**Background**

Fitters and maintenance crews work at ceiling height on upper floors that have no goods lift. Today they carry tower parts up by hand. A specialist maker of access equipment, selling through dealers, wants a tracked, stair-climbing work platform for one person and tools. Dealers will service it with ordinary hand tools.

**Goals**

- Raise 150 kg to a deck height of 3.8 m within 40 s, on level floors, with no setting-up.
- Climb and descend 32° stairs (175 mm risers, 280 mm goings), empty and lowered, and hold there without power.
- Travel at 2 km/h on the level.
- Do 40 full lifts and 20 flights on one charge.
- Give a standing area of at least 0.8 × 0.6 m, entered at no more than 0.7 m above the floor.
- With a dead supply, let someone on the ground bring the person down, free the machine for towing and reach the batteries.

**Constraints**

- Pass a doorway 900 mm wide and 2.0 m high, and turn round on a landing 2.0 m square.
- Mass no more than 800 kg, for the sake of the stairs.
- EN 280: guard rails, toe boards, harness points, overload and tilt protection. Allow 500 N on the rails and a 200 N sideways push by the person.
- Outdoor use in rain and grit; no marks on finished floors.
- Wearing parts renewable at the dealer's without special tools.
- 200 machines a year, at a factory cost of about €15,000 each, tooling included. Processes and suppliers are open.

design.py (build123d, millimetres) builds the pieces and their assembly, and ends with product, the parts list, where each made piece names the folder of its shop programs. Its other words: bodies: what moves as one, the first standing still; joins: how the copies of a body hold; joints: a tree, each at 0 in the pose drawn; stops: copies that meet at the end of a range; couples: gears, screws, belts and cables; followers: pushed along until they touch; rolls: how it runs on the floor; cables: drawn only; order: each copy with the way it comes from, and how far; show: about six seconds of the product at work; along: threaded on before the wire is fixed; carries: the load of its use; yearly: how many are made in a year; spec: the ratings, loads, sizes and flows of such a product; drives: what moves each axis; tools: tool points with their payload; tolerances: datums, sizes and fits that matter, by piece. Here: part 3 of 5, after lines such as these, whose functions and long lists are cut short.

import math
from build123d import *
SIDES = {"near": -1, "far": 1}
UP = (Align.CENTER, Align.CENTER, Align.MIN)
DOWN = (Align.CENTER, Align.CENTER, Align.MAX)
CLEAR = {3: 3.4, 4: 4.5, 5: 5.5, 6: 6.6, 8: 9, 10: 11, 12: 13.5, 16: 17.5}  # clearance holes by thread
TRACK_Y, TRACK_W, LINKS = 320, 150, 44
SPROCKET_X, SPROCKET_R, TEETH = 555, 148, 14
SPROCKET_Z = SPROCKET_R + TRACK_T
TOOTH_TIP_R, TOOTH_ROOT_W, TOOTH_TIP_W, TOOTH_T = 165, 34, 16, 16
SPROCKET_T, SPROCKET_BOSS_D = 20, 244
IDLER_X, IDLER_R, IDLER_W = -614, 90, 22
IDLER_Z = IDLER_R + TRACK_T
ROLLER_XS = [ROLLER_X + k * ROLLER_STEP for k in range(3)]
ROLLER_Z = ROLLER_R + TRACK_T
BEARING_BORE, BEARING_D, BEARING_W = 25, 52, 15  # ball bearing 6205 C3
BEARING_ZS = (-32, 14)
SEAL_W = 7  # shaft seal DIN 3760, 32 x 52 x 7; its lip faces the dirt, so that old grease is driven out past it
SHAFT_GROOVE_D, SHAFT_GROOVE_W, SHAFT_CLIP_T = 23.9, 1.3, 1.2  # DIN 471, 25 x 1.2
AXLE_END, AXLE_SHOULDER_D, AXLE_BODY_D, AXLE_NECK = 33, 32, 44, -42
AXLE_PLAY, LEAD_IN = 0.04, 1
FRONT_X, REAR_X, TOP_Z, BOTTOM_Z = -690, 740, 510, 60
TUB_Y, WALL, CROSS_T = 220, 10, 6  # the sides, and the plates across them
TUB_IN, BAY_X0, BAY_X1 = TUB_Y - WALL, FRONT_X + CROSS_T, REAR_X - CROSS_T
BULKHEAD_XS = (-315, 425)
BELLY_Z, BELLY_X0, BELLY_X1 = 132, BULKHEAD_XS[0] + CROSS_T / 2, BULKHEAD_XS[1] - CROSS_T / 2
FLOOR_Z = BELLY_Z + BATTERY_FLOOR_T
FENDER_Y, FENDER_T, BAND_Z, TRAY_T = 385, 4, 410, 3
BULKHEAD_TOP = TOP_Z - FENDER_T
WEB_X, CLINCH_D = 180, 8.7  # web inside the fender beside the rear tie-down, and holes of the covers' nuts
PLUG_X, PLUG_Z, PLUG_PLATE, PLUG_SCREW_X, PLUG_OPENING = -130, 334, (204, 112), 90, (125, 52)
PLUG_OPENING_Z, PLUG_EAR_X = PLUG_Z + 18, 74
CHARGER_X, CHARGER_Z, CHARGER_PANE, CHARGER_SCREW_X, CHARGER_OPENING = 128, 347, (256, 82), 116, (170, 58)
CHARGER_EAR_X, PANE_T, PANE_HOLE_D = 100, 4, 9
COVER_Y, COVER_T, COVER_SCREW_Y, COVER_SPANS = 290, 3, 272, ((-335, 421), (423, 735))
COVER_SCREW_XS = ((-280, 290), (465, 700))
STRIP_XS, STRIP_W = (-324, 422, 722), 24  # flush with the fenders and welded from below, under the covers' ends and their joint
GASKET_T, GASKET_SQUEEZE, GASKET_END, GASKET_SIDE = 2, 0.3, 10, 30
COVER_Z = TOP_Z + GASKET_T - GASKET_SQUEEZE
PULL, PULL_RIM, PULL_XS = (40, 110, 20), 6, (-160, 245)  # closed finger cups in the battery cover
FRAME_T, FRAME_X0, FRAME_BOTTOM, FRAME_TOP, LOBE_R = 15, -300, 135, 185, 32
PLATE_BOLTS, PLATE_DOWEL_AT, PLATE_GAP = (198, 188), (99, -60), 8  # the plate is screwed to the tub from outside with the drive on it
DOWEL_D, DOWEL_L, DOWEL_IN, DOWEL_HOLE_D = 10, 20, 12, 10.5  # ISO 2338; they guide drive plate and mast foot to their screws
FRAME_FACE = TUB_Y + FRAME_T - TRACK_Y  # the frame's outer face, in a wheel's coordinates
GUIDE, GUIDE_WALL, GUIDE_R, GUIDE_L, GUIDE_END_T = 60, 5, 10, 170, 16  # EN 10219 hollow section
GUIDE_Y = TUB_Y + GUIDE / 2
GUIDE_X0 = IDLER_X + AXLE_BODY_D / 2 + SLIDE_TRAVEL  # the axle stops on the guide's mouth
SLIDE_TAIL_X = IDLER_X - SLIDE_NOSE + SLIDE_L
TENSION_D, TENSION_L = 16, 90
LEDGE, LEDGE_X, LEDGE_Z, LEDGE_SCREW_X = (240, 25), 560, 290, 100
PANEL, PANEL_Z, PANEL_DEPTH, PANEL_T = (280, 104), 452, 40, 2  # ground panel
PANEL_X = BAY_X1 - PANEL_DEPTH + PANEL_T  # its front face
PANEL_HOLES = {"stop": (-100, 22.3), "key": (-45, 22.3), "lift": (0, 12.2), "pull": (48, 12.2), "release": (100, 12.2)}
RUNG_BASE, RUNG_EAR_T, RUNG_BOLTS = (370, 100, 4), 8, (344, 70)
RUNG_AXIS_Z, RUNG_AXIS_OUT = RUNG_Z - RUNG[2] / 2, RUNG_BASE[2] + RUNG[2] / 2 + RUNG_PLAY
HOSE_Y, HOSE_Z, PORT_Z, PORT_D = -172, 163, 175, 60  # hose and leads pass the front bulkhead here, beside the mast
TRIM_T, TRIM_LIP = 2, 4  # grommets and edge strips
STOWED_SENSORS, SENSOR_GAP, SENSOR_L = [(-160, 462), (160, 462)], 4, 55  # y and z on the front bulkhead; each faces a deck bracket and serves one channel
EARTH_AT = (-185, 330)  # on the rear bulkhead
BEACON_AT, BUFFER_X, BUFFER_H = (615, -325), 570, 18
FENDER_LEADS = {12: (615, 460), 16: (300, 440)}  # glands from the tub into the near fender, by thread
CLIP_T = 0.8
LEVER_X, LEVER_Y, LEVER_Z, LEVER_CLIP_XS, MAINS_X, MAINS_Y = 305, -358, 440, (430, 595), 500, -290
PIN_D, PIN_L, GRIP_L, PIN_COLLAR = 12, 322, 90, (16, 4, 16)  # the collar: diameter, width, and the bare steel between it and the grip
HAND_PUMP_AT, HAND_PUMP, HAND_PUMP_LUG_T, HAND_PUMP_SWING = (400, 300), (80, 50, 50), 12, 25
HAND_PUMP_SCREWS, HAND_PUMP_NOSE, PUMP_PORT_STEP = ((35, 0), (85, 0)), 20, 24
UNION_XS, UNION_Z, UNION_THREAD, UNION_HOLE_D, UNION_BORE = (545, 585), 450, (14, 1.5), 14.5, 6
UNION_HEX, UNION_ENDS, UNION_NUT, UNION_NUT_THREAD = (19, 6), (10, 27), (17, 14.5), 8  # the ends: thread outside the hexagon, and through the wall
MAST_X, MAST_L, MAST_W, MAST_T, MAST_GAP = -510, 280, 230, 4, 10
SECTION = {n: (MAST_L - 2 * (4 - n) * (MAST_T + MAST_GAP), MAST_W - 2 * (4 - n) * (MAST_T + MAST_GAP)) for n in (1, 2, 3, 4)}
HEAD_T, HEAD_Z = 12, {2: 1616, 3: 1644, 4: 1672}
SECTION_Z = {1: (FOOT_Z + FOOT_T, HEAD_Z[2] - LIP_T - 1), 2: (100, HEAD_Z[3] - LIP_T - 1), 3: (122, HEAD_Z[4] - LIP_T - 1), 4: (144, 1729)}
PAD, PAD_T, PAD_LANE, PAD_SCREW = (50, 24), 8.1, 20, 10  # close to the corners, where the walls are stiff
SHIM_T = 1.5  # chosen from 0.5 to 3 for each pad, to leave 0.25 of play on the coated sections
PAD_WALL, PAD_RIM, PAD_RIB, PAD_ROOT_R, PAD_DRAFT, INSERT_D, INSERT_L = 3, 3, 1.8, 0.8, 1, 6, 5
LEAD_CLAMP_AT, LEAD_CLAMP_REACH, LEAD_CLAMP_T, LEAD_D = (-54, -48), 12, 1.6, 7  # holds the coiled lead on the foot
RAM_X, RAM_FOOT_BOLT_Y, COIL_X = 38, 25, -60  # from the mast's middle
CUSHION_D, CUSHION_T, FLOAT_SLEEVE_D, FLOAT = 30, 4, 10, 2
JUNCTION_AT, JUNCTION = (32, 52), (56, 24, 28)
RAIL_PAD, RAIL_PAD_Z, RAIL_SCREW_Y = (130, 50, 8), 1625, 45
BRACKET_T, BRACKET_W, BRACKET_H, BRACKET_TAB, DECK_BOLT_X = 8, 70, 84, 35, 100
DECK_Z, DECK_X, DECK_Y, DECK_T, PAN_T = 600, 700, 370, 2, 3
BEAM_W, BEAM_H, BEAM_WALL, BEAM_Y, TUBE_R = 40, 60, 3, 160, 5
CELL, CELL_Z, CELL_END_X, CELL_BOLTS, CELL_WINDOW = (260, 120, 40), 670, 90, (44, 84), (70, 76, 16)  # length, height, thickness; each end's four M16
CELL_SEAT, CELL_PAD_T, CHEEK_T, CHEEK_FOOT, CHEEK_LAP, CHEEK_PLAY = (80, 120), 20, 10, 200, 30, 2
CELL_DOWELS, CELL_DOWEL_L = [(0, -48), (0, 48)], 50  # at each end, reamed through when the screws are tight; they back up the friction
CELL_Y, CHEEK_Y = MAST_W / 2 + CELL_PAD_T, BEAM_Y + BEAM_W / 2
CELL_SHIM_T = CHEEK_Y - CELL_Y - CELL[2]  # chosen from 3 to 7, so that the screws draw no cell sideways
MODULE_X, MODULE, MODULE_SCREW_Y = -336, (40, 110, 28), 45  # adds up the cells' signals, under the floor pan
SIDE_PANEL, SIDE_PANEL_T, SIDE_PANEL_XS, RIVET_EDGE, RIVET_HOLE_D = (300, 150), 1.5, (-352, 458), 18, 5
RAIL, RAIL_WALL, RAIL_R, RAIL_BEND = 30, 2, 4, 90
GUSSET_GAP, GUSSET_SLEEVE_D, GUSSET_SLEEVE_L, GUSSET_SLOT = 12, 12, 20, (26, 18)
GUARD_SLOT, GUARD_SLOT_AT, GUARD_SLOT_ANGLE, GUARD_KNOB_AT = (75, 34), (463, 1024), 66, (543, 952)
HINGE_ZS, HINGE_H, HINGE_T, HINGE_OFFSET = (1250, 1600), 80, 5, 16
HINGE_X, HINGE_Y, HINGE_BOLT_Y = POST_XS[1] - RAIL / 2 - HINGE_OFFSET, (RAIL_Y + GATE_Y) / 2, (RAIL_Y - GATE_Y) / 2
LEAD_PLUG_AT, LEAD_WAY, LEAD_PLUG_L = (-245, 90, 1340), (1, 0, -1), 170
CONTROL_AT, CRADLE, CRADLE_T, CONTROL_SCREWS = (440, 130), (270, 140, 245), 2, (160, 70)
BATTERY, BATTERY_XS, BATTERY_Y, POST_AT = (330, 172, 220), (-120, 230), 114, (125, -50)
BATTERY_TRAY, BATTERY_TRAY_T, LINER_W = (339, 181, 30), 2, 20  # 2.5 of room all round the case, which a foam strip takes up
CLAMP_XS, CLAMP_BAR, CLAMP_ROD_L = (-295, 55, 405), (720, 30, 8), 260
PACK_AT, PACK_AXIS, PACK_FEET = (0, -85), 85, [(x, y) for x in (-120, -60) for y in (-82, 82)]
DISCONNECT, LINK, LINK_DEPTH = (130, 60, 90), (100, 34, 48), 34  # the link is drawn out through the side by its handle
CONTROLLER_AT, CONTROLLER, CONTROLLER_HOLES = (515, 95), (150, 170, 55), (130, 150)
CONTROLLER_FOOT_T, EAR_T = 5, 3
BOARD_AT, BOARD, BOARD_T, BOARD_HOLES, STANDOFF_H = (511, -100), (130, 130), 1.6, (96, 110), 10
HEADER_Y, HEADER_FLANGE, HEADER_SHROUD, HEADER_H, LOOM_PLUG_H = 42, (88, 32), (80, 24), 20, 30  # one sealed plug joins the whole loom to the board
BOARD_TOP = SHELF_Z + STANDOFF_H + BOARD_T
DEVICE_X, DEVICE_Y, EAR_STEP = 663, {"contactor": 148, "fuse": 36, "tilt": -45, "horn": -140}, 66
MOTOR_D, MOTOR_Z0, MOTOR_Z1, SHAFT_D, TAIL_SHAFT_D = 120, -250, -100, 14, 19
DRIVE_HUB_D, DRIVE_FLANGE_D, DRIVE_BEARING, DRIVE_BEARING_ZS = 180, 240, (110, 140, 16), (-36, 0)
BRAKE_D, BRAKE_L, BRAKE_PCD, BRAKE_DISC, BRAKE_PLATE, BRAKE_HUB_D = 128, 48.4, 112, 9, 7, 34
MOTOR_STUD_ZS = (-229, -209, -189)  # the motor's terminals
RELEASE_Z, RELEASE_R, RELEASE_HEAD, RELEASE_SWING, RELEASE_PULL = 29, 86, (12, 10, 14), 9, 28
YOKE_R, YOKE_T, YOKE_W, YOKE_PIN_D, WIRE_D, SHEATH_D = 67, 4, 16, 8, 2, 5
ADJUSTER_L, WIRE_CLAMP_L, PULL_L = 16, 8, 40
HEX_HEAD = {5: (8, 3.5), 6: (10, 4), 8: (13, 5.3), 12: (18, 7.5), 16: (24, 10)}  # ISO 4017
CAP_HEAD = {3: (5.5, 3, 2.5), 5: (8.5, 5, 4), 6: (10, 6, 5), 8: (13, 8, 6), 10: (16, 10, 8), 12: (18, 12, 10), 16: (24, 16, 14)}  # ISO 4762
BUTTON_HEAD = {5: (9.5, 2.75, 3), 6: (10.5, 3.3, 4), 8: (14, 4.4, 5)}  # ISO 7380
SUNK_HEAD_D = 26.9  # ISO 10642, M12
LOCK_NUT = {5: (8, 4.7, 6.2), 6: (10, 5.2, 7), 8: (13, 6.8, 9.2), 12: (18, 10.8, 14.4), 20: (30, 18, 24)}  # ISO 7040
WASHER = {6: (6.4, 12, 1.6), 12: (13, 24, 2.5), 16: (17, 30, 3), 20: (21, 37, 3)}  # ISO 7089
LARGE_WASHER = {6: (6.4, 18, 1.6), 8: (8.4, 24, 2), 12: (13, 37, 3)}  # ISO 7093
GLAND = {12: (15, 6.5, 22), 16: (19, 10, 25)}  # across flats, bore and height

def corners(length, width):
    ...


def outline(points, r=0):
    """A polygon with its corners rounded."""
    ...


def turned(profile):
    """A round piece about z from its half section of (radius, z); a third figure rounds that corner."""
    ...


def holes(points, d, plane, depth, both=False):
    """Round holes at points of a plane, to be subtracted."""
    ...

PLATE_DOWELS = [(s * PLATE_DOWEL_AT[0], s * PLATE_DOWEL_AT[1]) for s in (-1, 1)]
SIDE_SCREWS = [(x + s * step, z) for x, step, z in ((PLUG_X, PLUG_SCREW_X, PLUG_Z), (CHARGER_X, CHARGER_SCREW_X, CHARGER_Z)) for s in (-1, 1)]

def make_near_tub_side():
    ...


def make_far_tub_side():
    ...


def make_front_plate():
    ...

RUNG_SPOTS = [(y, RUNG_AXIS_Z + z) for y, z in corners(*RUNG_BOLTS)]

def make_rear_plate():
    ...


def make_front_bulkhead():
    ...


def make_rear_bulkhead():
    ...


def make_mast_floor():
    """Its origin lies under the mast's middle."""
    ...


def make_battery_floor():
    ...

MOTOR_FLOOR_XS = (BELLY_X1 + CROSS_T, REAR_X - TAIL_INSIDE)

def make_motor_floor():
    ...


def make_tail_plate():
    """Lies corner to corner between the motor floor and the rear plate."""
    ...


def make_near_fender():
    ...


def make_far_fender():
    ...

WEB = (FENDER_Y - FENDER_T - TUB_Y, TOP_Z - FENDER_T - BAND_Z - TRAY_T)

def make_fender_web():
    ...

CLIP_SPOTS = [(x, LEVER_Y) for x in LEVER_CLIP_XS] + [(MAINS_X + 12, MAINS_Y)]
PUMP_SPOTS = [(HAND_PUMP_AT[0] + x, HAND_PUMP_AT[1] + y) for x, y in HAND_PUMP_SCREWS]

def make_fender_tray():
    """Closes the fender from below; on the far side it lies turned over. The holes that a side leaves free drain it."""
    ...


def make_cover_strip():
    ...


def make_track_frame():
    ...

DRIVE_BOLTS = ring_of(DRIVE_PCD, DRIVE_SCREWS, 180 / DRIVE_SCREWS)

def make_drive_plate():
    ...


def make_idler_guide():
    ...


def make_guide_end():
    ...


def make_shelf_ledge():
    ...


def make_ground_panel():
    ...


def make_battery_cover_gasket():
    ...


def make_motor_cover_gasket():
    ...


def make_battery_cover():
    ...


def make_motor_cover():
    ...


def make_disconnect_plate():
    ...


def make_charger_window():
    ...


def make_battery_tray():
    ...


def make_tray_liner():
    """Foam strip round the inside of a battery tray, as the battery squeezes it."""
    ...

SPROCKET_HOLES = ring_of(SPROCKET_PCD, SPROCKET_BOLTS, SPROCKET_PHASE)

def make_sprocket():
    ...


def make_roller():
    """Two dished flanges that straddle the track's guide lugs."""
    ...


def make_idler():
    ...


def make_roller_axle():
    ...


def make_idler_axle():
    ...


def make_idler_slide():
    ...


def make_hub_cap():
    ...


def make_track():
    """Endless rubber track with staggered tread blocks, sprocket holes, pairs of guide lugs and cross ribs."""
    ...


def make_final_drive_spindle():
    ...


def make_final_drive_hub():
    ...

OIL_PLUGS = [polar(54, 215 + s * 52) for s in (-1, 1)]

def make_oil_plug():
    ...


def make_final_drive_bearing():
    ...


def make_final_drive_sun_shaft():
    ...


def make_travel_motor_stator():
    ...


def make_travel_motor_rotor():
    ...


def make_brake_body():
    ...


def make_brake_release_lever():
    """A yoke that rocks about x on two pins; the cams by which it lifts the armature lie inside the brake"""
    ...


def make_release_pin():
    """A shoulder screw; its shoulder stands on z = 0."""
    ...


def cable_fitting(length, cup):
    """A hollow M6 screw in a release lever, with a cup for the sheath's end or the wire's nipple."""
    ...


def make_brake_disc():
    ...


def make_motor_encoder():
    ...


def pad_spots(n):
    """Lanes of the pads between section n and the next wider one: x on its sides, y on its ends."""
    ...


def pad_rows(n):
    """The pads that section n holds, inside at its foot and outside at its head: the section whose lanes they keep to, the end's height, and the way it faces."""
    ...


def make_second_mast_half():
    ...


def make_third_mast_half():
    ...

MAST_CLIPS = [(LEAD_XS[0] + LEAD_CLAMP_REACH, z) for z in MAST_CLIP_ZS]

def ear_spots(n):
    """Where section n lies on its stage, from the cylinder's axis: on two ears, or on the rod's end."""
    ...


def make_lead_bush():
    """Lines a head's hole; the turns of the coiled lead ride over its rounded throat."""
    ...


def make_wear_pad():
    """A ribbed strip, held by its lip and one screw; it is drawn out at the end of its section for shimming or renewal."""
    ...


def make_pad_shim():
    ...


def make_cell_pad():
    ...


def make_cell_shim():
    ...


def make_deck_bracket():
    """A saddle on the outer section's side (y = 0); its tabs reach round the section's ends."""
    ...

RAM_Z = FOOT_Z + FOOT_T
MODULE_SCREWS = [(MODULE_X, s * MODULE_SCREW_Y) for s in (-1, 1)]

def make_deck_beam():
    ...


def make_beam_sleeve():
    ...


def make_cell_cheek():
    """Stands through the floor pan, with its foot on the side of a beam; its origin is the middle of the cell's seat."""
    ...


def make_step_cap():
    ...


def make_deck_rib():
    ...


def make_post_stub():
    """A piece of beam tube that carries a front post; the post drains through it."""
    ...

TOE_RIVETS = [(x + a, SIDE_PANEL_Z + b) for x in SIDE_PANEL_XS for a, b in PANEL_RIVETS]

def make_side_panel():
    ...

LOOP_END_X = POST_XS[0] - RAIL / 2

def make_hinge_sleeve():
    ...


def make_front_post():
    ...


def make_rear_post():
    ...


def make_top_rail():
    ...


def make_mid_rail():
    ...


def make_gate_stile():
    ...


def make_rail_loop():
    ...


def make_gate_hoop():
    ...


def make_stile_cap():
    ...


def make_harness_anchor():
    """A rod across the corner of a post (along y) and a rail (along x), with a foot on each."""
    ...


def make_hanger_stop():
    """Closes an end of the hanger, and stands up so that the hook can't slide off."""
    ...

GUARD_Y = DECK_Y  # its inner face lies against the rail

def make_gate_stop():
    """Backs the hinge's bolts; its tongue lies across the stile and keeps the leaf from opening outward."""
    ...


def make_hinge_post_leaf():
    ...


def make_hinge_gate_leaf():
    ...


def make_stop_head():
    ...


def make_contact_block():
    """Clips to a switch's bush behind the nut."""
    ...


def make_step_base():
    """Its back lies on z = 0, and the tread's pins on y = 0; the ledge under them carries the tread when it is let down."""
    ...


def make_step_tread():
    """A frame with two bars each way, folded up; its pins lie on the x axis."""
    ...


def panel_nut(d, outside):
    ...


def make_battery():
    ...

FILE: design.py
def make_hand_pump_body():
    """The lever's pivot stands on the origin."""
    length, width, height = HAND_PUMP
    with BuildPart() as body:
        with Locations((HAND_PUMP_NOSE, 0, 0)):
            Box(*HAND_PUMP, align=(Align.MIN, Align.CENTER, Align.MIN))
        fillet(body.edges().filter_by(Axis.Z), 4)
        with BuildSketch(Plane.XY, Plane.XY.offset(height - HAND_PUMP_LUG_T)):
            with Locations((15, 0)):
                SlotCenterToCenter(30, 26)
        extrude(amount=HAND_PUMP_LUG_T)
        Cylinder(5, height, align=UP)
        add(holes(HAND_PUMP_SCREWS, 8, Plane.XY, 16), mode=Mode.SUBTRACT)
    return body.part


def make_hand_pump_socket():
    with BuildPart() as socket:
        Cylinder(13, HAND_PUMP[2] - 2 * HAND_PUMP_LUG_T - 0.4)
        add(holes([(0, 0)], 20, Plane.XZ, -75))
        add(holes([(0, 0)], PIN_D + 0.5, Plane.XZ.offset(-15), -60), mode=Mode.SUBTRACT)  # takes the prop pin as its lever
        Hole(5.05)
    return socket.part


CELL_HOLES = {s: [(s * CELL_END_X + x, y) for x, y in corners(*CELL_BOLTS)] for s in (-1, 1)}


def make_load_cell():
    """Two leaves, above and below the window, carry the gauges."""
    with BuildPart() as cell:
        with BuildSketch():
            RectangleRounded(*CELL[:2], 4)
            RectangleRounded(*CELL_WINDOW, mode=Mode.SUBTRACT)
            for s, d in ((-1, CLEAR[16]), (1, 16)):  # the rear end is tapped M16
                with Locations(*CELL_HOLES[s]):
                    Circle(d / 2, mode=Mode.SUBTRACT)
            with Locations(*[(s * CELL_END_X + x, y) for s in (-1, 1) for x, y in CELL_DOWELS]):
                Circle(DOWEL_D / 2, mode=Mode.SUBTRACT)
        extrude(amount=CELL[2] / 2, both=True)
        add(holes([(0, 0)], 12, Plane.YZ.offset(CELL[0] / 2), 4))  # the lead's outlet
    return cell.part


def make_bulkhead_union():
    """Its hexagon lies on z = 0, outside the wall."""
    with BuildPart() as union:
        add(shank(UNION_THREAD[0], UNION_ENDS[1], UNION_HEX[1] + UNION_ENDS[0]))
        add(hexagon(*UNION_HEX))
        Hole(UNION_BORE / 2)
    return union.part


def make_union_lock_nut():
    with BuildPart() as nut:
        add(hexagon(*UNION_HEX))
        Hole(UNION_THREAD[0] / 2)
    return nut.part


def make_union_nut():
    """With the end of its pipe or hose, which seats on the union at z = 0."""
    with BuildPart() as nut:
        with Locations((0, 0, -UNION_NUT_THREAD)):
            add(hexagon(*UNION_NUT))
        Cylinder(UNION_THREAD[0] / 2, UNION_NUT_THREAD, align=DOWN, mode=Mode.SUBTRACT)
        Hole(UNION_BORE / 2)
    return nut.part

def make_weighing_module():
    with BuildPart() as module:
        Box(*MODULE, align=DOWN)
        fillet(module.edges().filter_by(Axis.Z), 3)
        add(holes([(0, y) for x, y in MODULE_SCREWS], 5, Plane.XY, -10), mode=Mode.SUBTRACT)
    return module.part


def make_lead_junction():
    with BuildPart() as junction:
        Box(*JUNCTION, align=UP)
        fillet(junction.edges().filter_by(Axis.Z), 4)
        Hole(CLEAR[5] / 2)
    return junction.part


def make_cover_pull():
    with BuildPart() as cup:
        with BuildSketch():
            RectangleRounded(PULL[0] + 2 * PULL_RIM, PULL[1] + 2 * PULL_RIM, 2 * PULL_RIM)
        extrude(amount=2)
        with BuildSketch():
            RectangleRounded(*PULL[:2], 6)
        extrude(amount=-PULL[2])
        with BuildSketch():
            RectangleRounded(PULL[0] - 4, PULL[1] - 4, 4)
        extrude(amount=2 - PULL[2], mode=Mode.SUBTRACT)
        with BuildSketch():
            with Locations((5, 0)):
                RectangleRounded(PULL[0] - 14, PULL[1] - 4, 4)  # leaves a ledge for the fingertips
        extrude(amount=2, mode=Mode.SUBTRACT)
    return cup.part


SHROUD_H, LATCH, LATCH_Z = 16, (10, 0.6, 3), 6  # a barb on each long side of the plug catches in the shroud


def make_board_header():
    with BuildPart() as header:
        with BuildSketch():
            RectangleRounded(*HEADER_SHROUD, 4)
        extrude(amount=HEADER_H + SHROUD_H)
        with BuildSketch(Plane.XY.offset(HEADER_H)):
            RectangleRounded(*HEADER_FLANGE, 6)
        extrude(amount=-3)
        with BuildSketch(Plane.XY.offset(HEADER_H)):
            RectangleRounded(HEADER_SHROUD[0] - 4, HEADER_SHROUD[1] - 4, 2)
        extrude(amount=SHROUD_H, mode=Mode.SUBTRACT)
        with Locations((0, 0, HEADER_H + LATCH_Z)):
            Box(LATCH[0] + 1, HEADER_SHROUD[1] - 2.4, LATCH[2] + 1, align=DOWN, mode=Mode.SUBTRACT)
    return header.part


def make_header_seal():
    with BuildPart() as seal:
        with BuildSketch():
            RectangleRounded(*HEADER_FLANGE, 6)
            RectangleRounded(*HEADER_SHROUD, 4, mode=Mode.SUBTRACT)
        extrude(amount=GASKET_T)
    return seal.part


def make_loom_plug():
    with BuildPart() as plug:
        with BuildSketch():
            RectangleRounded(HEADER_SHROUD[0] + 4, HEADER_SHROUD[1] + 4, 5)
        extrude(amount=LOOM_PLUG_H)
        with BuildSketch():
            RectangleRounded(HEADER_SHROUD[0] - 4.2, HEADER_SHROUD[1] - 4.2, 2)
        extrude(amount=1 - SHROUD_H)
        half, top = HEADER_SHROUD[1] / 2 - 2.1, LATCH_Z - SHROUD_H - 0.1
        with BuildSketch(Plane.YZ):
            add(outline([(-half, top - LATCH[2]), (half, top - LATCH[2]), (half + LATCH[1], top), (-half - LATCH[1], top)]))
        extrude(amount=LATCH[0] / 2, both=True)
    return plug.part


KNOB_D, KNOB_H, KNOB_HUB, KNOB_HUB_H, KNOB_INSERT, KNOB_STUD = 32, 21, 12, 10, (7, 13), 12  # DIN 6336


def make_guard_knob():
    with BuildPart() as knob:
        with BuildSketch(Plane.XY.offset(KNOB_HUB_H)) as star:
            Circle(KNOB_D / 2)
            with PolarLocations(KNOB_D * 0.56, 7):
                Circle(KNOB_D * 0.15, mode=Mode.SUBTRACT)
            fillet(star.vertices(), KNOB_D * 0.06)
        extrude(amount=KNOB_H - KNOB_HUB_H)
        with Locations((0, 0, KNOB_H - KNOB_D * 0.9)):
            Sphere(KNOB_D * 0.9, mode=Mode.INTERSECT)  # domed top
        Cylinder(KNOB_HUB / 2, KNOB_HUB_H, align=UP)
        Cylinder(KNOB_INSERT[0] / 2, KNOB_INSERT[1], align=UP, mode=Mode.SUBTRACT)
    return knob.part


def make_guard_knob_stud():
    with BuildPart() as stud:
        Cylinder(KNOB_INSERT[0] / 2, KNOB_INSERT[1], align=UP)
        add(shank(6, KNOB_STUD))
    return stud.part


def eared_box(size, ear_x, ear_z):
    """A case behind a wall (z = 0), with two screw ears."""
    with BuildPart() as case:
        Box(*size, align=UP)
        with Locations((0, ear_z)):
            Box(2 * ear_x + 18, 20, 3, align=UP)
        add(holes([(-ear_x, ear_z), (ear_x, ear_z)], CLEAR[6], Plane.XY, 3), mode=Mode.SUBTRACT)
    return case.part


def make_charger():
    with BuildPart() as charger:
        add(eared_box((184, 70, 135), CHARGER_EAR_X, 20))
        Box(140, 50, 3, align=DOWN)  # face with the display
        with Locations((-8, 6, -3)):
            Box(42, 22, 2, mode=Mode.SUBTRACT)
        add(holes([(-48, y) for y in (-4, 6, 16)], 5, Plane.XY, -4.5))  # lamps
        add(holes([(40, 6)], 12, Plane.XY, -4.5))  # button
        with Locations((0, 35, 70)):
            with GridLocations(12, 0, 14, 1):
                Box(6, 12, 110, mode=Mode.SUBTRACT)  # cooling ribs
    return charger.part


def make_battery_disconnect():
    """The base. A finger well lies behind the side's opening."""
    with BuildPart() as base:
        add(eared_box(DISCONNECT, PLUG_EAR_X, 0))
        Box(DISCONNECT[0] - 10, DISCONNECT[1] - 10, LINK_DEPTH - 4, align=UP, mode=Mode.SUBTRACT)
        Box(LINK[0] + 0.6, LINK[1] + 0.6, LINK_DEPTH + LINK[2], align=UP, mode=Mode.SUBTRACT)
    return base.part


def make_disconnect_link():
    with BuildPart() as link:
        with Locations((0, 0, LINK_DEPTH)):
            Box(*LINK, align=UP)
        with BuildSketch(Plane.XZ):
            with Locations((0, LINK_DEPTH)):
                RectangleRounded(LINK[0], 2 * (LINK_DEPTH + 6), 16)
                RectangleRounded(LINK[0] - 16, 2 * (LINK_DEPTH - 4), 8, mode=Mode.SUBTRACT)  # 84 x 30 for the fingers
            split(bisect_by=Plane.XZ.offset(-LINK_DEPTH))
        extrude(amount=5, both=True)
    return link.part


def make_traction_controller():
    length, width, height = CONTROLLER
    with BuildPart() as controller:
        Box(length, width, CONTROLLER_FOOT_T, align=UP)
        Box(length - 36, width - 4, height, align=UP)
        add(holes(corners(*CONTROLLER_HOLES), CLEAR[5], Plane.XY, CONTROLLER_FOOT_T), mode=Mode.SUBTRACT)
        with Locations(*[(x, y, height) for x, y in CONTROLLER_STUDS.values()]):
            Cylinder(9, 10, align=UP)
    return controller.part


MOTOR_STUD_YS = [TRACK_Y + z for z in MOTOR_STUD_ZS]
CONTROLLER_STUDS = {"plus": (35, 65), "minus": (-35, 65), "near sense": (0, -60), "far sense": (0, -35), "bus": (-35, -60), "key and brakes": (-35, -30),
                    **{f"{side} {k}": (35, y - CONTROLLER_AT[1] - shift) for side, shift in (("near", 60), ("far", 0)) for k, y in enumerate(MOTOR_STUD_YS)}}


def shelf_device(size, studs=()):
    """A case with a foot for two M5 screws, and terminals on top."""
    with BuildPart() as device:
        Box(20, EAR_STEP + 12, EAR_T, align=UP)
        Box(*size, align=UP)
        fillet(device.edges().filter_by(Axis.Z).group_by(SortBy.LENGTH)[-1], 6)
        add(holes([(0, -EAR_STEP / 2), (0, EAR_STEP / 2)], CLEAR[5], Plane.XY, EAR_T), mode=Mode.SUBTRACT)
        if studs:
            add(holes(studs, 16, Plane.XY.offset(size[2]), 12))
    return device.part


def make_line_contactor():
    return shelf_device((44, 52, 50), [(0, -16), (0, 16)])


def make_main_fuse():
    return shelf_device((32, 52, 25), [(0, -16), (0, 16)])


def make_tilt_sensor():
    return shelf_device((44, 50, 28))


def make_horn():
    return shelf_device((44, 44, 36))


def make_stowed_sensor():
    with BuildPart() as sensor:
        Cylinder(9, SENSOR_L, align=UP)
        chamfer(sensor.edges(), 1)
    return sensor.part


def make_beacon_base():
    return turned([(0, -14), (8, -14), (8, 0), (22, 0), (22, 4), (18, 7), (0, 7)])


def make_beacon_lens():
    with BuildPart() as lens:
        Cylinder(16, 11, align=UP)
        fillet(lens.edges().group_by(Axis.Z)[-1], 6)
    return lens.part


def make_deck_buffer():
    return turned([(0, -20), (4, -20), (4, 0), (20, 0), (17, BUFFER_H), (0, BUFFER_H)])


def make_prop_pin_grip():
    with BuildPart() as grip:
        add(turned([(0, 0), (11, 0), (16, 8), (16, 70), (13, 78), (16, 84), (16, GRIP_L), (0, GRIP_L)]))
        with Locations((0, 0, 40)):
            with PolarLocations(17.5, 8):
                Cylinder(3, 56, mode=Mode.SUBTRACT)
    return grip.part


def make_prop_pin_rod():
    """Its collar stops on the fixed section. The second section comes down between collar and grip, and so keeps the pin in."""
    (d, width, gap), r = PIN_COLLAR, PIN_D / 2
    z = GRIP_L + gap
    return turned([(0, GRIP_L), (r, GRIP_L), (r, z), (d / 2, z), (d / 2, z + width), (r, z + width), (r, PIN_L - 17), (2, PIN_L), (0, PIN_L)])


def make_mains_plug():
    return turned([(0, 0), (6, 0), (6, 24), (10, 28), (10, 55), (12, 55), (12, 66), (10, 66), (10, 80), (11, 80), (11, 92), (0, 92)])


def make_lead_plug():
    return turned([(3.5, 0), (8, 0), (13, 6), (13, 26), (9, 28), (9, 40), (11, 40), (11, 90), (13, 90), (13, 120), (7, 150), (5, LEAD_PLUG_L), (3.5, LEAD_PLUG_L)])


def make_tool_clip():
    """Spring jaws for a 12 mm rod along x, open toward -y, on a leg with a foot."""
    height, jaw = LEVER_Z - BAND_Z - TRAY_T, 5.9
    with BuildPart() as clip:
        with BuildSketch(Plane.YZ):
            add(outline([(-8, 0), (jaw + CLIP_T, 0), (jaw + CLIP_T, height), (jaw, height), (jaw, CLIP_T), (-8, CLIP_T)]))
            with Locations((0, height)):
                Circle(jaw + CLIP_T)
                Circle(jaw, mode=Mode.SUBTRACT)
                Rectangle(10, 10.4, align=(Align.MAX, Align.CENTER), mode=Mode.SUBTRACT)
        extrude(amount=7, both=True)
        Cylinder(CLEAR[5] / 2, CLIP_T, align=UP, mode=Mode.SUBTRACT)
    return clip.part


# ---------------------------------------------------------------- standard parts

def shank(d, length, top=0):
    return turned([(0, top), (d / 2, top), (d / 2, 0.6 - length), (d / 2 - 0.6, -length), (0, -length)])


def hexagon(across, height):
    with BuildPart() as head:
        with BuildSketch():
            RegularPolygon(across / 2, 6, major_radius=False)
        extrude(amount=height)
        cut = 0.062 * across
        add(turned([(0, 0), (across / 2, 0), (0.6 * across, 1.3 * cut), (0.6 * across, height - 1.3 * cut), (across / 2, height), (0, height)]), mode=Mode.INTERSECT)
    return head.part


def socket_screw(head, d, length, key):
    """head: the half section of the head, ending on the axis at its top."""
    top = head[-1][1]
    with BuildPart() as screw:
        add(turned([(0, -length), (d / 2 - 0.1 * d, -length), (d / 2, 0.1 * d - length), *head]))
        with BuildSketch(Plane.XY.offset(top)):
            RegularPolygon(key / 2, 6, major_radius=False)
        extrude(amount=-0.35 * d, mode=Mode.SUBTRACT)
    return screw.part


def hex_bolt(d, length):
    with BuildPart() as bolt:
        add(hexagon(*HEX_HEAD[d]))
        add(shank(d, length))
    return bolt.part


def cap_screw(d, length):
    across, height, key = CAP_HEAD[d]
    return socket_screw([(d / 2, 0), (across / 2, 0), (across / 2, 0.9 * height), (0.45 * across, height), (0, height)], d, length, key)


def button_screw(d, length):
    across, height, key = BUTTON_HEAD[d]
    return socket_screw([(d / 2, 0), (across / 2, 0), (across / 2, 0.15 * height), (0.45 * across, 0.42 * height), (0.35 * across, 0.75 * height), (0.23 * across, height),
                         (0, height)], d, length, key)


def sunk_screw(length):
    return socket_screw([(6, 6 - SUNK_HEAD_D / 2), (SUNK_HEAD_D / 2, 0), (0, 0)], 12, length, 8)


def lock_nut(d):
    across, height, whole = LOCK_NUT[d]
    with BuildPart() as nut:
        add(hexagon(across, height))
        with Locations((0, 0, height)):
            Cone(0.47 * across, 0.4 * across, whole - height, align=UP)
        Hole(d / 2)
    return nut.part


def make_tension_nut():
    with BuildPart() as nut:
        add(hexagon(24, 8))
        Hole(TENSION_D / 2)
    return nut.part


def ring(bore, d, height):
    return turned([(bore / 2, 0), (d / 2, 0), (d / 2, height), (bore / 2, height)])


def make_bearing_outer_ring():
    return turned([(17.1, 0.4), (22, 0.4), (22, 0), (BEARING_D / 2, 0), (BEARING_D / 2, BEARING_W), (22, BEARING_W), (22, BEARING_W - 0.4), (17.1, BEARING_W - 0.4)])


def make_wheel_seal():
    """Its closed face lies on z = 0."""
    r, h = AXLE_SHOULDER_D / 2, (BEARING_D - AXLE_SHOULDER_D) / 2
    case = [(0.93, 0), (1, 0.1), (1, 0.9), (0.93, 1), (0.76, 1), (0.72, 0.95), (0.72, 0.28)]
    lip = [(0.3, 0.28), (0.25, 0.42), (0.3, 0.56), (0.3, 0.76), (0.36, 0.8), (0.36, 0.88), (0.3, 0.95), (0.23, 0.95), (0, 0.72), (0.205, 0.28), (0.22, 0)]
    return turned([(r + a * h, b * SEAL_W) for a, b in case] + [(r + a * SEAL_W, b * SEAL_W) for a, b in lip])


def make_dowel(length=DOWEL_L):
    r = DOWEL_D / 2
    return turned([(0, 0), (r - 1, 0), (r, 1), (r, length - 1), (r - 1, length), (0, length)])


def make_pad_insert():
    return turned([(2.5, 0), (INSERT_D / 2, 0), (INSERT_D / 2, -INSERT_L), (2.5, -INSERT_L)])


def make_shaft_circlip():
    with BuildPart() as clip:
        with BuildSketch():
            with Locations((0, 0.6)):
                Circle(SHAFT_GROOVE_D / 2 + 2.4)
            with Locations((-4.1, -13.7), (4.1, -13.7)):
                Circle(2.2)
                Circle(1, mode=Mode.SUBTRACT)
            Circle(SHAFT_GROOVE_D / 2, mode=Mode.SUBTRACT)
            Rectangle(4.2, SHAFT_GROOVE_D, align=(Align.CENTER, Align.MAX), mode=Mode.SUBTRACT)
        extrude(amount=SHAFT_CLIP_T)
    return clip.part


def make_grease_nipple():
    with BuildPart() as nipple:
        add(turned([(0, -5.5), (3.4, -5.5), (4, -4.9), (4, 0), (3, 0), (3, 3), (2.45, 4.4), (2.45, 5.8), (3.25, 6.8), (3.25, 7.9), (1.6, 10.5), (0, 10.5)]))
        add(hexagon(9, 3))
    return nipple.part


def edge_guard(t, *window):
    """Rubber round the edge of a window (length, width, corner radius) or of the port, in a plate of thickness t about z = 0."""
    with BuildPart() as guard:
        for grow, height, mode in ((TRIM_LIP, t / 2 + TRIM_T, Mode.ADD), (2 * TRIM_LIP, t / 2, Mode.SUBTRACT), (0, t / 2, Mode.ADD), (-TRIM_T, t, Mode.SUBTRACT)):
            with BuildSketch():
                if window:
                    RectangleRounded(window[0] + 2 * grow, window[1] + 2 * grow, window[2] + grow)
                else:
                    Circle(PORT_D / 2 + grow)
            extrude(amount=height, both=True, mode=mode)
    return guard.part


def make_lead_clamp():
    r = LEAD_D / 2 + 2
    with BuildPart() as clamp:
        with BuildSketch(Plane.YZ):
            add(outline([(-7, 0), (LEAD_CLAMP_REACH, 0), (LEAD_CLAMP_REACH, LEAD_CLAMP_T), (-7, LEAD_CLAMP_T)]))
            with Locations((LEAD_CLAMP_REACH, r)):
                Circle(r)
                Circle(LEAD_D / 2, mode=Mode.SUBTRACT)
        extrude(amount=6, both=True)
        Cylinder(CLEAR[6] / 2, LEAD_CLAMP_T, align=UP, mode=Mode.SUBTRACT)
    return clamp.part


LUG_T, LUG_L, STAR_WASHER_T = 0.8, 21.5, 0.7


def make_earth_lug():
    with BuildPart() as lug:
        with BuildSketch():
            Circle(6)
            Rectangle(12, 3.4, align=(Align.MIN, Align.CENTER))
            Circle(3.2, mode=Mode.SUBTRACT)
        extrude(amount=LUG_T)
        add(holes([(0, 2)], 4.9, Plane.YZ.offset(LUG_L), -10.5))  # the crimp in its sleeve
    return lug.part


def make_clinch_nut():
    return turned([(3, -0.9), (CLINCH_D / 2, -0.9), (CLINCH_D / 2, 0), (5.5, 0), (5.5, 4), (3, 4)])


def cable_gland(d):
    across, bore, height = GLAND[d]
    dome = 0.558 * across
    with BuildPart() as gland:
        add(turned([(0, -8), (d / 2, -8), (d / 2, 0), (0.4 * across, 0), (0.4 * across, 5.5), (dome, 5.5), (dome, height - 6), (0.95 * dome, height - 4.9),
                    (0.4 * across, height), (0, height)]))
        add(hexagon(across, 3.5))
        Hole(bore / 2)
    return gland.part


BLIND_RIVET_STEEL_D = 4.8  # body diameter
BLIND_RIVET_STEEL_GRIP = DECK_T + SIDE_PANEL_T  # stack that it is set in
BLIND_RIVET_STEEL_HEAD = 10.1  # head diameter
BLIND_RIVET_STEEL_RIM = 0.7  # thickness of the head's rim, over the sheet
BLIND_RIVET_STEEL_CROWN = 2  # height of the head over the sheet
BLIND_RIVET_STEEL_SINK = 0.0  # depth of the 120 degree countersink, 0 for a dome head
BLIND_RIVET_STEEL_BULB = 7.0  # diameter of the set blind end
BLIND_RIVET_STEEL_MANDREL = 2.95  # mandrel diameter


def make_blind_rivet_steel_body():
    bore, back = BLIND_RIVET_STEEL_MANDREL / 2, -BLIND_RIVET_STEEL_GRIP
    with BuildPart() as body:
        with BuildSketch(Plane.XZ):
            with BuildLine():
                Polyline((BLIND_RIVET_STEEL_HEAD / 2, BLIND_RIVET_STEEL_RIM), (BLIND_RIVET_STEEL_HEAD / 2, 0), (BLIND_RIVET_STEEL_D / 2, -BLIND_RIVET_STEEL_SINK),
                         (BLIND_RIVET_STEEL_D / 2, back))
                Spline((BLIND_RIVET_STEEL_D / 2, back), (BLIND_RIVET_STEEL_BULB / 2, back - 0.4 * BLIND_RIVET_STEEL_D),
                       (0.54 * BLIND_RIVET_STEEL_D, back - BLIND_RIVET_STEEL_D), tangents=((1, 0), (-0.2, -1)))  # swollen by the mandrel
                Polyline((0.54 * BLIND_RIVET_STEEL_D, back - BLIND_RIVET_STEEL_D), (bore, back - BLIND_RIVET_STEEL_D), (bore, BLIND_RIVET_STEEL_CROWN))
                ThreePointArc((bore, BLIND_RIVET_STEEL_CROWN), (0.32 * BLIND_RIVET_STEEL_HEAD,
                    BLIND_RIVET_STEEL_RIM + 0.72 * (BLIND_RIVET_STEEL_CROWN - BLIND_RIVET_STEEL_RIM)), (BLIND_RIVET_STEEL_HEAD / 2, BLIND_RIVET_STEEL_RIM))
            make_face()
        revolve(axis=Axis.Z)
    return body.part


def make_blind_rivet_steel_mandrel():
    top, tail = 0.3 * BLIND_RIVET_STEEL_CROWN, -BLIND_RIVET_STEEL_GRIP - BLIND_RIVET_STEEL_D
    with BuildPart() as mandrel:
        with Locations((0, 0, (top + tail) / 2)):
            Cylinder(BLIND_RIVET_STEEL_MANDREL / 2, top - tail)  # broken off inside the head
        with Locations((0, 0, tail - 0.2 * BLIND_RIVET_STEEL_D)):
            Cylinder(0.46 * BLIND_RIVET_STEEL_D, 0.4 * BLIND_RIVET_STEEL_D)
        fillet(mandrel.edges().group_by(Axis.Z)[0], 0.25 * BLIND_RIVET_STEEL_D)
    return mandrel.part


def make_board_standoff():
    with BuildPart() as post:
        add(hexagon(5.5, STANDOFF_H))
        add(shank(3, 6))
        with Locations((0, 0, STANDOFF_H)):
            Cylinder(1.5, 7, align=DOWN, mode=Mode.SUBTRACT)
    return post.part


# ---------------------------------------------------------------- places

X, Y, Z = (1, 0, 0), (0, 1, 0), (0, 0, 1)
FORE, NEAR, LOW = (-1, 0, 0), (0, -1, 0), (0, 0, -1)


def at(x, y, z, up=Z, along=None):
    """A place: the piece's z points along up, its x along along."""
    return Plane((x, y, z), along or (Y if up[0] else X), up).location


def axle(x, z, side, out=0):
    return at(x, side * (TRACK_Y + out), z, (0, side, 0))


BOTH = list(SIDES.values())
DRIVES = [axle(SPROCKET_X, SPROCKET_Z, s) for s in BOTH]
BRAKES = [p * Location((0, 0, MOTOR_Z0), (180, 0, 0)) for p in DRIVES]
RELEASE_Y = TRACK_Y + MOTOR_Z0 - RELEASE_Z
LEVERS = [at(SPROCKET_X, s * RELEASE_Y, SPROCKET_Z) for s in BOTH]
LEVER_HEADS = [at(SPROCKET_X, s * (RELEASE_Y + RELEASE_HEAD[1] / 2), SPROCKET_Z + RELEASE_R, (0, s, 0)) for s in BOTH]
UNIONS = [at(x, TUB_Y, UNION_Z, Y) for x in UNION_XS]
STEP = at(REAR_X, 0, RUNG_AXIS_Z, X)
ROLLERS = [axle(x, ROLLER_Z, s) for s in BOTH for x in ROLLER_XS]
IDLERS = [axle(IDLER_X, IDLER_Z, s) for s in BOTH]
WHEELS = ROLLERS + IDLERS
GUIDE_END_X = GUIDE_X0 + GUIDE_L
MAST = at(MAST_X, 0, 0)
HALVES = [MAST, MAST * Rot(0, 0, 180)]
PACK = at(*PACK_AT, FLOOR_Z)
CONTROL = at(*CONTROL_AT, DECK_Z)
HINGES = [at(HINGE_X, s * HINGE_Y, z, (0, 0, -s)) for s in BOTH for z in HINGE_ZS]
PANEL_AT = {name: at(PANEL_X, y, PANEL_Z, X) for name, (y, d) in PANEL_HOLES.items()}
RIVETS = [at(x, s * (DECK_Y + DECK_T + SIDE_PANEL_T), z, (0, s, 0)) for s in BOTH for x, z in TOE_RIVETS]
HAND_CONTROL_AT = CONTROL * Pos(0, CRADLE[1] / 2 - CRADLE_T - 60, CRADLE_T)
EARTH = at(BELLY_X1, *EARTH_AT, FORE, Z)
LEAD_CLAMP = MAST * Pos(*LEAD_CLAMP_AT, RAM_Z) * Rot(0, 0, -90)
CLIPS = [at(MAST_X + x, MAST_W / 2, z, Y, LOW) for x, z in MAST_CLIPS]
MAST_TOP = SECTION_Z[4][1]
CLAMP_Z = FLOOR_Z + BATTERY_TRAY_T + BATTERY[2]
COVER_TOP, TRAY_Z = COVER_Z + COVER_T, BAND_Z + TRAY_T
HEADER = at(BOARD_AT[0], BOARD_AT[1] + HEADER_Y, BOARD_TOP)
DISCONNECT_AT = at(PLUG_X, -TUB_IN, PLUG_Z + 20, Y)
SENSOR_X = MAST_X + MAST_L / 2 + BRACKET_T + SENSOR_GAP
EARS = [MAST * Pos(RAM_X + x, y, HEAD_Z[n]) for n in HEAD_Z for x, y in ear_spots(n)]
BUSHES = [MAST * Pos(COIL_X, 0, z + HEAD_T) for z in HEAD_Z.values()]
GUSSET_SPOTS = [at(MAST_X - MAST_L / 2 - RAIL_PAD[2], s * RAIL_SCREW_Y, RAIL_PAD_Z, FORE) for s in BOTH]
HANGER_X = LOOP_END_X - RAIL / 2
CELL_SEATS = {end: [at(MAST_X + end * CELL_END_X, s * CELL_Y, CELL_Z, (0, s, 0)) for s in BOTH] for end in (-1, 1)}  # on the cells' inner faces
CELL_SCREWS = {end: [p * Pos(x, y, z) for p in CELL_SEATS[end] for x, y in corners(*CELL_BOLTS)] for end, z in ((-1, CELL[2]), (1, CELL[2] + CELL_SHIM_T + CHEEK_T))}
CELL_PINS = [p * Pos(x, y, z - CELL_DOWEL_L) for end, z in ((-1, CELL[2]), (1, CELL[2] + CELL_SHIM_T + CHEEK_T)) for p in CELL_SEATS[end] for x, y in CELL_DOWELS]
KNOB = at(GUARD_KNOB_AT[0], GUARD_Y, GUARD_KNOB_AT[1], NEAR)


def pad_places(n, inner, end, way):
    """Eight pads at one end of section n, in the lanes of section inner: outside at its head, inside at its foot."""
    (length, width), (x, y), along = SECTION[n], pad_spots(inner), (0, 0, way)
    face = SHIM_T if way > 0 else -MAST_T - SHIM_T
    return [MAST * place for a, b in corners(2, 2)
            for place in (at(a * (length / 2 + face), b * y, end, (a * way, 0, 0), along), at(a * x, b * (width / 2 + face), end, (0, b * way, 0), along))]


PAD_SETS = [(n, *row) for n in SECTION for row in pad_rows(n)]
PADS = [p for row in PAD_SETS for p in pad_places(*row)]
PAD_SCREWS = {way: [p * at(-PAD_SCREW, 0, -SHIM_T - MAST_T, LOW) for row in PAD_SETS if row[-1] == way for p in pad_places(*row)] for way in (-1, 1)}

if __name__ == "__main__":
    tray_plate, frame, drive_plate, guide, guide_end, ledge = make_fender_tray(), make_track_frame(), make_drive_plate(), make_idler_guide(), make_guide_end(), make_shelf_ledge()
    spindle, hub, hub_bearing, sun, oil_plug = make_final_drive_spindle(), make_final_drive_hub(), make_final_drive_bearing(), make_final_drive_sun_shaft(), make_oil_plug()
    stator, rotor, brake, brake_disc, encoder = make_travel_motor_stator(), make_travel_motor_rotor(), make_brake_body(), make_brake_disc(), make_motor_encoder()
    sprocket, track, roller, idler, roller_axle, idler_axle, slide = make_sprocket(), make_track(), make_roller(), make_idler(), make_roller_axle(), make_idler_axle(), make_idler_slide()
    inner_ring, outer_ring, seal, hub_cap = ring(BEARING_BORE, 33.6, BEARING_W), make_bearing_outer_ring(), make_wheel_seal(), make_hub_cap()
    shaft_clip, nipple, tension_nut, dowel, release_lever = make_shaft_circlip(), make_grease_nipple(), make_tension_nut(), make_dowel(), make_brake_release_lever()
    half_2, half_3, pad, shim, insert, bracket = make_second_mast_half(), make_third_mast_half(), make_wear_pad(), make_pad_shim(), make_pad_insert(), make_deck_bracket()
    bush, cushion, float_sleeve, cell = make_lead_bush(), ring(FLOAT_SLEEVE_D + 0.2, CUSHION_D, CUSHION_T), ring(6.2, FLOAT_SLEEVE_D, CUSHION_T + HEAD_T), make_load_cell()
    strip, cover_pull, lead_clamp, hanger_stop = make_cover_strip(), make_cover_pull(), make_lead_clamp(), make_hanger_stop()
    beam, sleeve, step_cap, rib, side_panel, rivet = make_deck_beam(), make_beam_sleeve(), make_step_cap(), make_deck_rib(), make_side_panel(), make_blind_rivet_steel_body()
    front_post, rear_post, top_rail, mid_rail, loop, anchor = make_front_post(), make_rear_post(), make_top_rail(), make_mid_rail(), make_rail_loop(), make_harness_anchor()
    stile, gate_hoop, stile_cap, gate_stop, post_leaf, gate_leaf = make_gate_stile(), make_gate_hoop(), make_stile_cap(), make_gate_stop(), make_hinge_post_leaf(), make_hinge_gate_leaf()
    battery, standoff, buffer, tool_clip, stop_head = make_battery(), make_board_standoff(), make_deck_buffer(), make_tool_clip(), make_stop_head()
    washer, large_washer = ({d: ring(*size) for d, size in sizes.items()} for sizes in (WASHER, LARGE_WASHER))
    nut = {d: lock_nut(d) for d in LOCK_NUT}

    gland, pane_sleeve, gusset_sleeve = {d: cable_gland(d) for d in GLAND}, ring(6.2, 8, PANE_T), ring(8.2, GUSSET_SLEEVE_D, GUSSET_SLEEVE_L)
    m3x6, m5x10, m5x12, m6x8, m6x12, m6x25 = cap_screw(3, 6), cap_screw(5, 10), cap_screw(5, 12), cap_screw(6, 8), cap_screw(6, 12), cap_screw(6, 25)
    m8x16, m10x30, m12x25, m16x35, m16x45, m16x60 = cap_screw(8, 16), cap_screw(10, 30), cap_screw(12, 25), cap_screw(16, 35), cap_screw(16, 45), cap_screw(16, 60)
    low_m5x10, low_m6x12, low_m6x20, low_m6x55 = button_screw(5, 10), button_screw(6, 12), button_screw(6, 20), button_screw(6, 55)
    low_m8x25, low_m8x30, low_m8x45, low_m8x50, sunk_m12x35 = button_screw(8, 25), button_screw(8, 30), button_screw(8, 45), button_screw(8, 50), sunk_screw(35)
    hex_m5x10, hex_m6x16, hex_m8x10 = hex_bolt(5, 10), hex_bolt(6, 16), hex_bolt(8, 10)
    hex_m12x40, hex_m12x100, hex_m16x90 = hex_bolt(12, 40), hex_bolt(12, 100), hex_bolt(TENSION_D, TENSION_L)
    rod, cap_spacer, nut_22, nut_12 = shank(8, CLAMP_ROD_L), ring(6.4, 12, MAST_TOP - HEAD_Z[4] - HEAD_T), panel_nut(22, 30), panel_nut(12, 16)
    web, clinch_nut, hinge_sleeve, nut_16 = make_fender_web(), make_clinch_nut(), make_hinge_sleeve(), panel_nut(16, 25.4)
    mandrel, contacts, battery_tray, liner = make_blind_rivet_steel_mandrel(), make_contact_block(), make_battery_tray(), make_tray_liner()
    sensor, sensor_nut, union, union_lock_nut, union_nut = make_stowed_sensor(), panel_nut(18, 27.7), make_bulkhead_union(), make_union_lock_nut(), make_union_nut()
    release_pin, cell_pad, cell_shim, cheek = make_release_pin(), make_cell_pad(), make_cell_shim(), make_cell_cheek()
    post_stub, cell_dowel = make_post_stub(), make_dowel(CELL_DOWEL_L)

    assembly = Compound(children=[
        at(0, WALL / 2 - TUB_Y, 0) * make_near_tub_side(),  # Near tub side-1
        at(0, TUB_Y - WALL / 2, 0) * make_far_tub_side(),  # Far tub side-1
        at(FRONT_X + CROSS_T / 2, 0, 0) * make_front_plate(),  # Front plate-1
        at(REAR_X - CROSS_T / 2, 0, 0) * make_rear_plate(),  # Rear plate-1
        at(BULKHEAD_XS[0], 0, 0) * make_front_bulkhead(),  # Front bulkhead-1
        at(BULKHEAD_XS[1], 0, 0) * make_rear_bulkhead(),  # Rear bulkhead-1
        at(MAST_X, 0, BOTTOM_Z) * make_mast_floor(),  # Mast floor-1
        at(0, 0, BELLY_Z) * make_battery_floor(),  # Battery floor-1
        at(sum(MOTOR_FLOOR_XS) / 2, 0, BOTTOM_Z) * make_motor_floor(),  # Motor floor-1
        at(MOTOR_FLOOR_XS[1], 0, BOTTOM_Z + CROSS_T) * Rot(0, -45, 0) * make_tail_plate(),  # Tail plate-1
        at(0, 0, 0) * make_near_fender(),  # Near fender-1
        at(0, 0, 0) * make_far_fender(),  # Far fender-1
        *[at(x, 0, BULKHEAD_TOP) * strip for x in STRIP_XS],  # Cover strip
        *[at(WEB_X, s * (TUB_Y + WEB[0] / 2), BAND_Z + TRAY_T + WEB[1] / 2) * web for s in BOTH],  # Fender web
        *[at(x, s * COVER_SCREW_Y, TOP_Z - FENDER_T, LOW) * clinch_nut for s in BOTH for xs in COVER_SCREW_XS for x in xs],  # Cover nut
        *[at(0, 0, BAND_Z + TRAY_T / 2, (0, 0, -s)) * tray_plate for s in BOTH],  # Fender tray
        *[at(0, s * (TUB_Y + FRAME_T / 2), 0) * frame for s in BOTH],  # Track frame
        *[at(GUIDE_X0, s * GUIDE_Y, IDLER_Z) * guide for s in BOTH],  # Idler guide
        *[at(GUIDE_END_X, s * GUIDE_Y, IDLER_Z, X) * guide_end for s in BOTH],  # Guide end
        *[at(LEDGE_X, s * (TUB_IN - LEDGE[1] / 2), LEDGE_Z) * ledge for s in BOTH],  # Shelf ledge
        at(BAY_X1 - PANEL_DEPTH, 0, PANEL_Z, X) * make_ground_panel(),  # Ground panel-1
        at(0, 0, COVER_Z) * make_battery_cover(),  # Battery cover-1
        at(0, 0, COVER_Z) * make_battery_cover_gasket(),  # Battery cover gasket-1
        *[at(x, 0, COVER_TOP) * cover_pull for x in PULL_XS],  # Cover pull
        at(0, 0, COVER_Z) * make_motor_cover(),  # Motor cover-1
        at(0, 0, COVER_Z) * make_motor_cover_gasket(),  # Motor cover gasket-1
        *[at(x, s * COVER_SCREW_Y, COVER_TOP) * hex_m6x16 for xs in COVER_SCREW_XS for x in xs for s in BOTH],  # Cover bolt, thread lock
        *[at(BUFFER_X, s * BEAM_Y, COVER_TOP) * buffer for s in BOTH],  # Deck buffer
        *[at(BUFFER_X, s * BEAM_Y, COVER_Z, LOW) * nut[8] for s in BOTH],  # Buffer nut
        at(PLUG_X, -TUB_Y, PLUG_Z, NEAR) * make_disconnect_plate(),  # Disconnect plate-1
        at(CHARGER_X, -TUB_Y, CHARGER_Z, NEAR) * make_charger_window(),  # Charger window-1
        *[at(x, -TUB_Y - COVER_T, z, NEAR) * low_m6x12 for x, z in SIDE_SCREWS[:2]],  # Plate screw, thread lock
        *[at(x, -TUB_Y, z, NEAR) * pane_sleeve for x, z in SIDE_SCREWS[2:]],  # Window sleeve
        *[at(x, -TUB_Y - PANE_T, z, NEAR) * washer[6] for x, z in SIDE_SCREWS[2:]],  # Window washer
        *[at(x, -TUB_Y - PANE_T - WASHER[6][2], z, NEAR) * low_m6x12 for x, z in SIDE_SCREWS[2:]],  # Window screw
        at(FENDER_LEADS[12][0], -TUB_IN, FENDER_LEADS[12][1], Y) * gland[12],  # Small cable gland-1
        at(FENDER_LEADS[16][0], -TUB_IN, FENDER_LEADS[16][1], Y) * gland[16],  # Large cable gland-1
        at(*BEACON_AT, TOP_Z) * make_beacon_base(),  # Beacon base-1
        at(*BEACON_AT, TOP_Z + 7) * make_beacon_lens(),  # Beacon lens-1
        at(*BEACON_AT, TOP_Z - FENDER_T + PANEL_T) * nut_16,  # Beacon nut-1
        *[at(x, y, TRAY_Z) * tool_clip for x, y in CLIP_SPOTS],  # Tool clip
        *[at(x, y, BAND_Z, LOW) * m5x12 for x, y in CLIP_SPOTS],  # Clip screw
        *[at(x, y, TRAY_Z + CLIP_T) * nut[5] for x, y in CLIP_SPOTS],  # Clip nut
        at(LEVER_X, LEVER_Y, LEVER_Z, X) * make_prop_pin_grip(),  # Prop pin grip-1
        at(LEVER_X, LEVER_Y, LEVER_Z, X) * make_prop_pin_rod(),  # Prop pin rod-1
        at(MAINS_X, MAINS_Y, LEVER_Z, X) * make_mains_plug(),  # Mains plug-1
        at(*HAND_PUMP_AT, TRAY_Z) * make_hand_pump_body(),  # Hand pump body-1
        at(*HAND_PUMP_AT, TRAY_Z + HAND_PUMP[2] / 2) * make_hand_pump_socket(),  # Hand pump socket-1
        *[at(x, y, BAND_Z, LOW) * m8x16 for x, y in PUMP_SPOTS],  # Hand pump screw, thread lock
        *[p * union for p in UNIONS],  # Bulkhead union
        *[p * at(0, 0, -WALL, LOW) * union_lock_nut for p in UNIONS],  # Union lock nut
        *[p * end * union_nut for end in (at(0, 0, UNION_HEX[1] + UNION_ENDS[0]), at(0, 0, -UNION_ENDS[1], LOW)) for p in UNIONS],  # Union nut
        STEP * make_step_base(),  # Folding step base-1
        STEP * Pos(0, 0, RUNG_AXIS_OUT) * make_step_tread(),  # Folding step tread-1
        *[at(REAR_X + RUNG_BASE[2], y, z, X) * low_m8x25 for y, z in RUNG_SPOTS],  # Step screw
        *[at(BAY_X1, y, z, FORE) * nut[8] for y, z in RUNG_SPOTS],  # Step nut

        *[p * spindle for p in DRIVES],  # Final drive spindle
        *[p * hub for p in DRIVES],  # Final drive hub
        *[p * Pos(0, 0, z) * hub_bearing for p in DRIVES for z in DRIVE_BEARING_ZS],  # Final drive bearing
        *[p * sun for p in DRIVES],  # Final drive sun shaft
        *[p * Pos(x, y, 62) * oil_plug for p in DRIVES for x, y in OIL_PLUGS],  # Oil plug
        *[p * stator for p in DRIVES],  # Travel motor stator
        *[p * rotor for p in DRIVES],  # Travel motor rotor
        *[p * Rot(0, 0, 90 - 90 * s) * brake for p, s in zip(BRAKES, BOTH)],  # Travel brake body
        *[p * release_lever for p in LEVERS],  # Brake release lever
        *[p * at(s * (YOKE_R - 0.2), 0, 0, (s, 0, 0)) * release_pin for p in LEVERS for s in BOTH],  # Release pin, thread lock
        LEVER_HEADS[0] * cable_fitting(WIRE_CLAMP_L, 4),  # Release nipple seat-1
        LEVER_HEADS[1] * cable_fitting(ADJUSTER_L, 10),  # Release adjuster-1
        *[p * brake_disc for p in BRAKES],  # Travel brake disc
        *[p * Pos(0, 0, BRAKE_L) * encoder for p in BRAKES],  # Motor encoder
        *[p * Pos(0, 0, FRAME_FACE) * drive_plate for p in DRIVES],  # Drive plate
        *[p * at(x, y, FRAME_FACE - FRAME_T, LOW) * m10x30 for p in DRIVES for x, y in DRIVE_BOLTS],  # Drive screw
        *[p * Pos(x, y, FRAME_FACE - FRAME_T + DOWEL_IN - DOWEL_L) * dowel for p in DRIVES for x, y in PLATE_DOWELS],  # Drive plate dowel
        *[p * Pos(x, y, FRAME_FACE) * m12x25 for p in DRIVES for x, y in corners(*PLATE_BOLTS)],  # Drive plate screw, thread lock
        *[p * sprocket for p in DRIVES],  # Sprocket
        *[p * Pos(x, y, SPROCKET_T - TOOTH_T / 2) * washer[12] for p in DRIVES for x, y in SPROCKET_HOLES],  # Sprocket washer
        *[p * Pos(x, y, SPROCKET_T - TOOTH_T / 2 + WASHER[12][2]) * hex_m12x40 for p in DRIVES for x, y in SPROCKET_HOLES],  # Sprocket bolt
        *[at(0, s * TRACK_Y, 0) * track for s in BOTH],  # Rubber track
        *[p * roller_axle for p in ROLLERS],  # Roller axle
        *[p * at(0, 0, FRAME_FACE - FRAME_T, LOW) * washer[20] for p in ROLLERS],  # Axle washer
        *[p * at(0, 0, FRAME_FACE - FRAME_T - WASHER[20][2], LOW) * nut[20] for p in ROLLERS],  # Axle nut
        *[p * roller for p in ROLLERS],  # Track roller
        *[at(IDLER_X, s * GUIDE_Y, IDLER_Z, (0, s, 0)) * slide for s in BOTH],  # Idler slide
        *[p * idler_axle for p in IDLERS],  # Idler axle
        *[p * idler for p in IDLERS],  # Idler
        *[at(SLIDE_TAIL_X + TENSION_L, s * GUIDE_Y, IDLER_Z, X) * hex_m16x90 for s in BOTH],  # Tension screw
        *[at(GUIDE_END_X + GUIDE_END_T, s * GUIDE_Y, IDLER_Z, X) * tension_nut for s in BOTH],  # Tension lock nut
        *[p * Pos(0, 0, z) * inner_ring for p in WHEELS for z in BEARING_ZS],  # Wheel bearing inner ring
        *[p * Pos(0, 0, z) * outer_ring for p in WHEELS for z in BEARING_ZS],  # Wheel bearing outer ring
        *[p * at(0, 0, BEARING_ZS[0] - LEAD_IN, LOW) * seal for p in WHEELS],  # Wheel seal
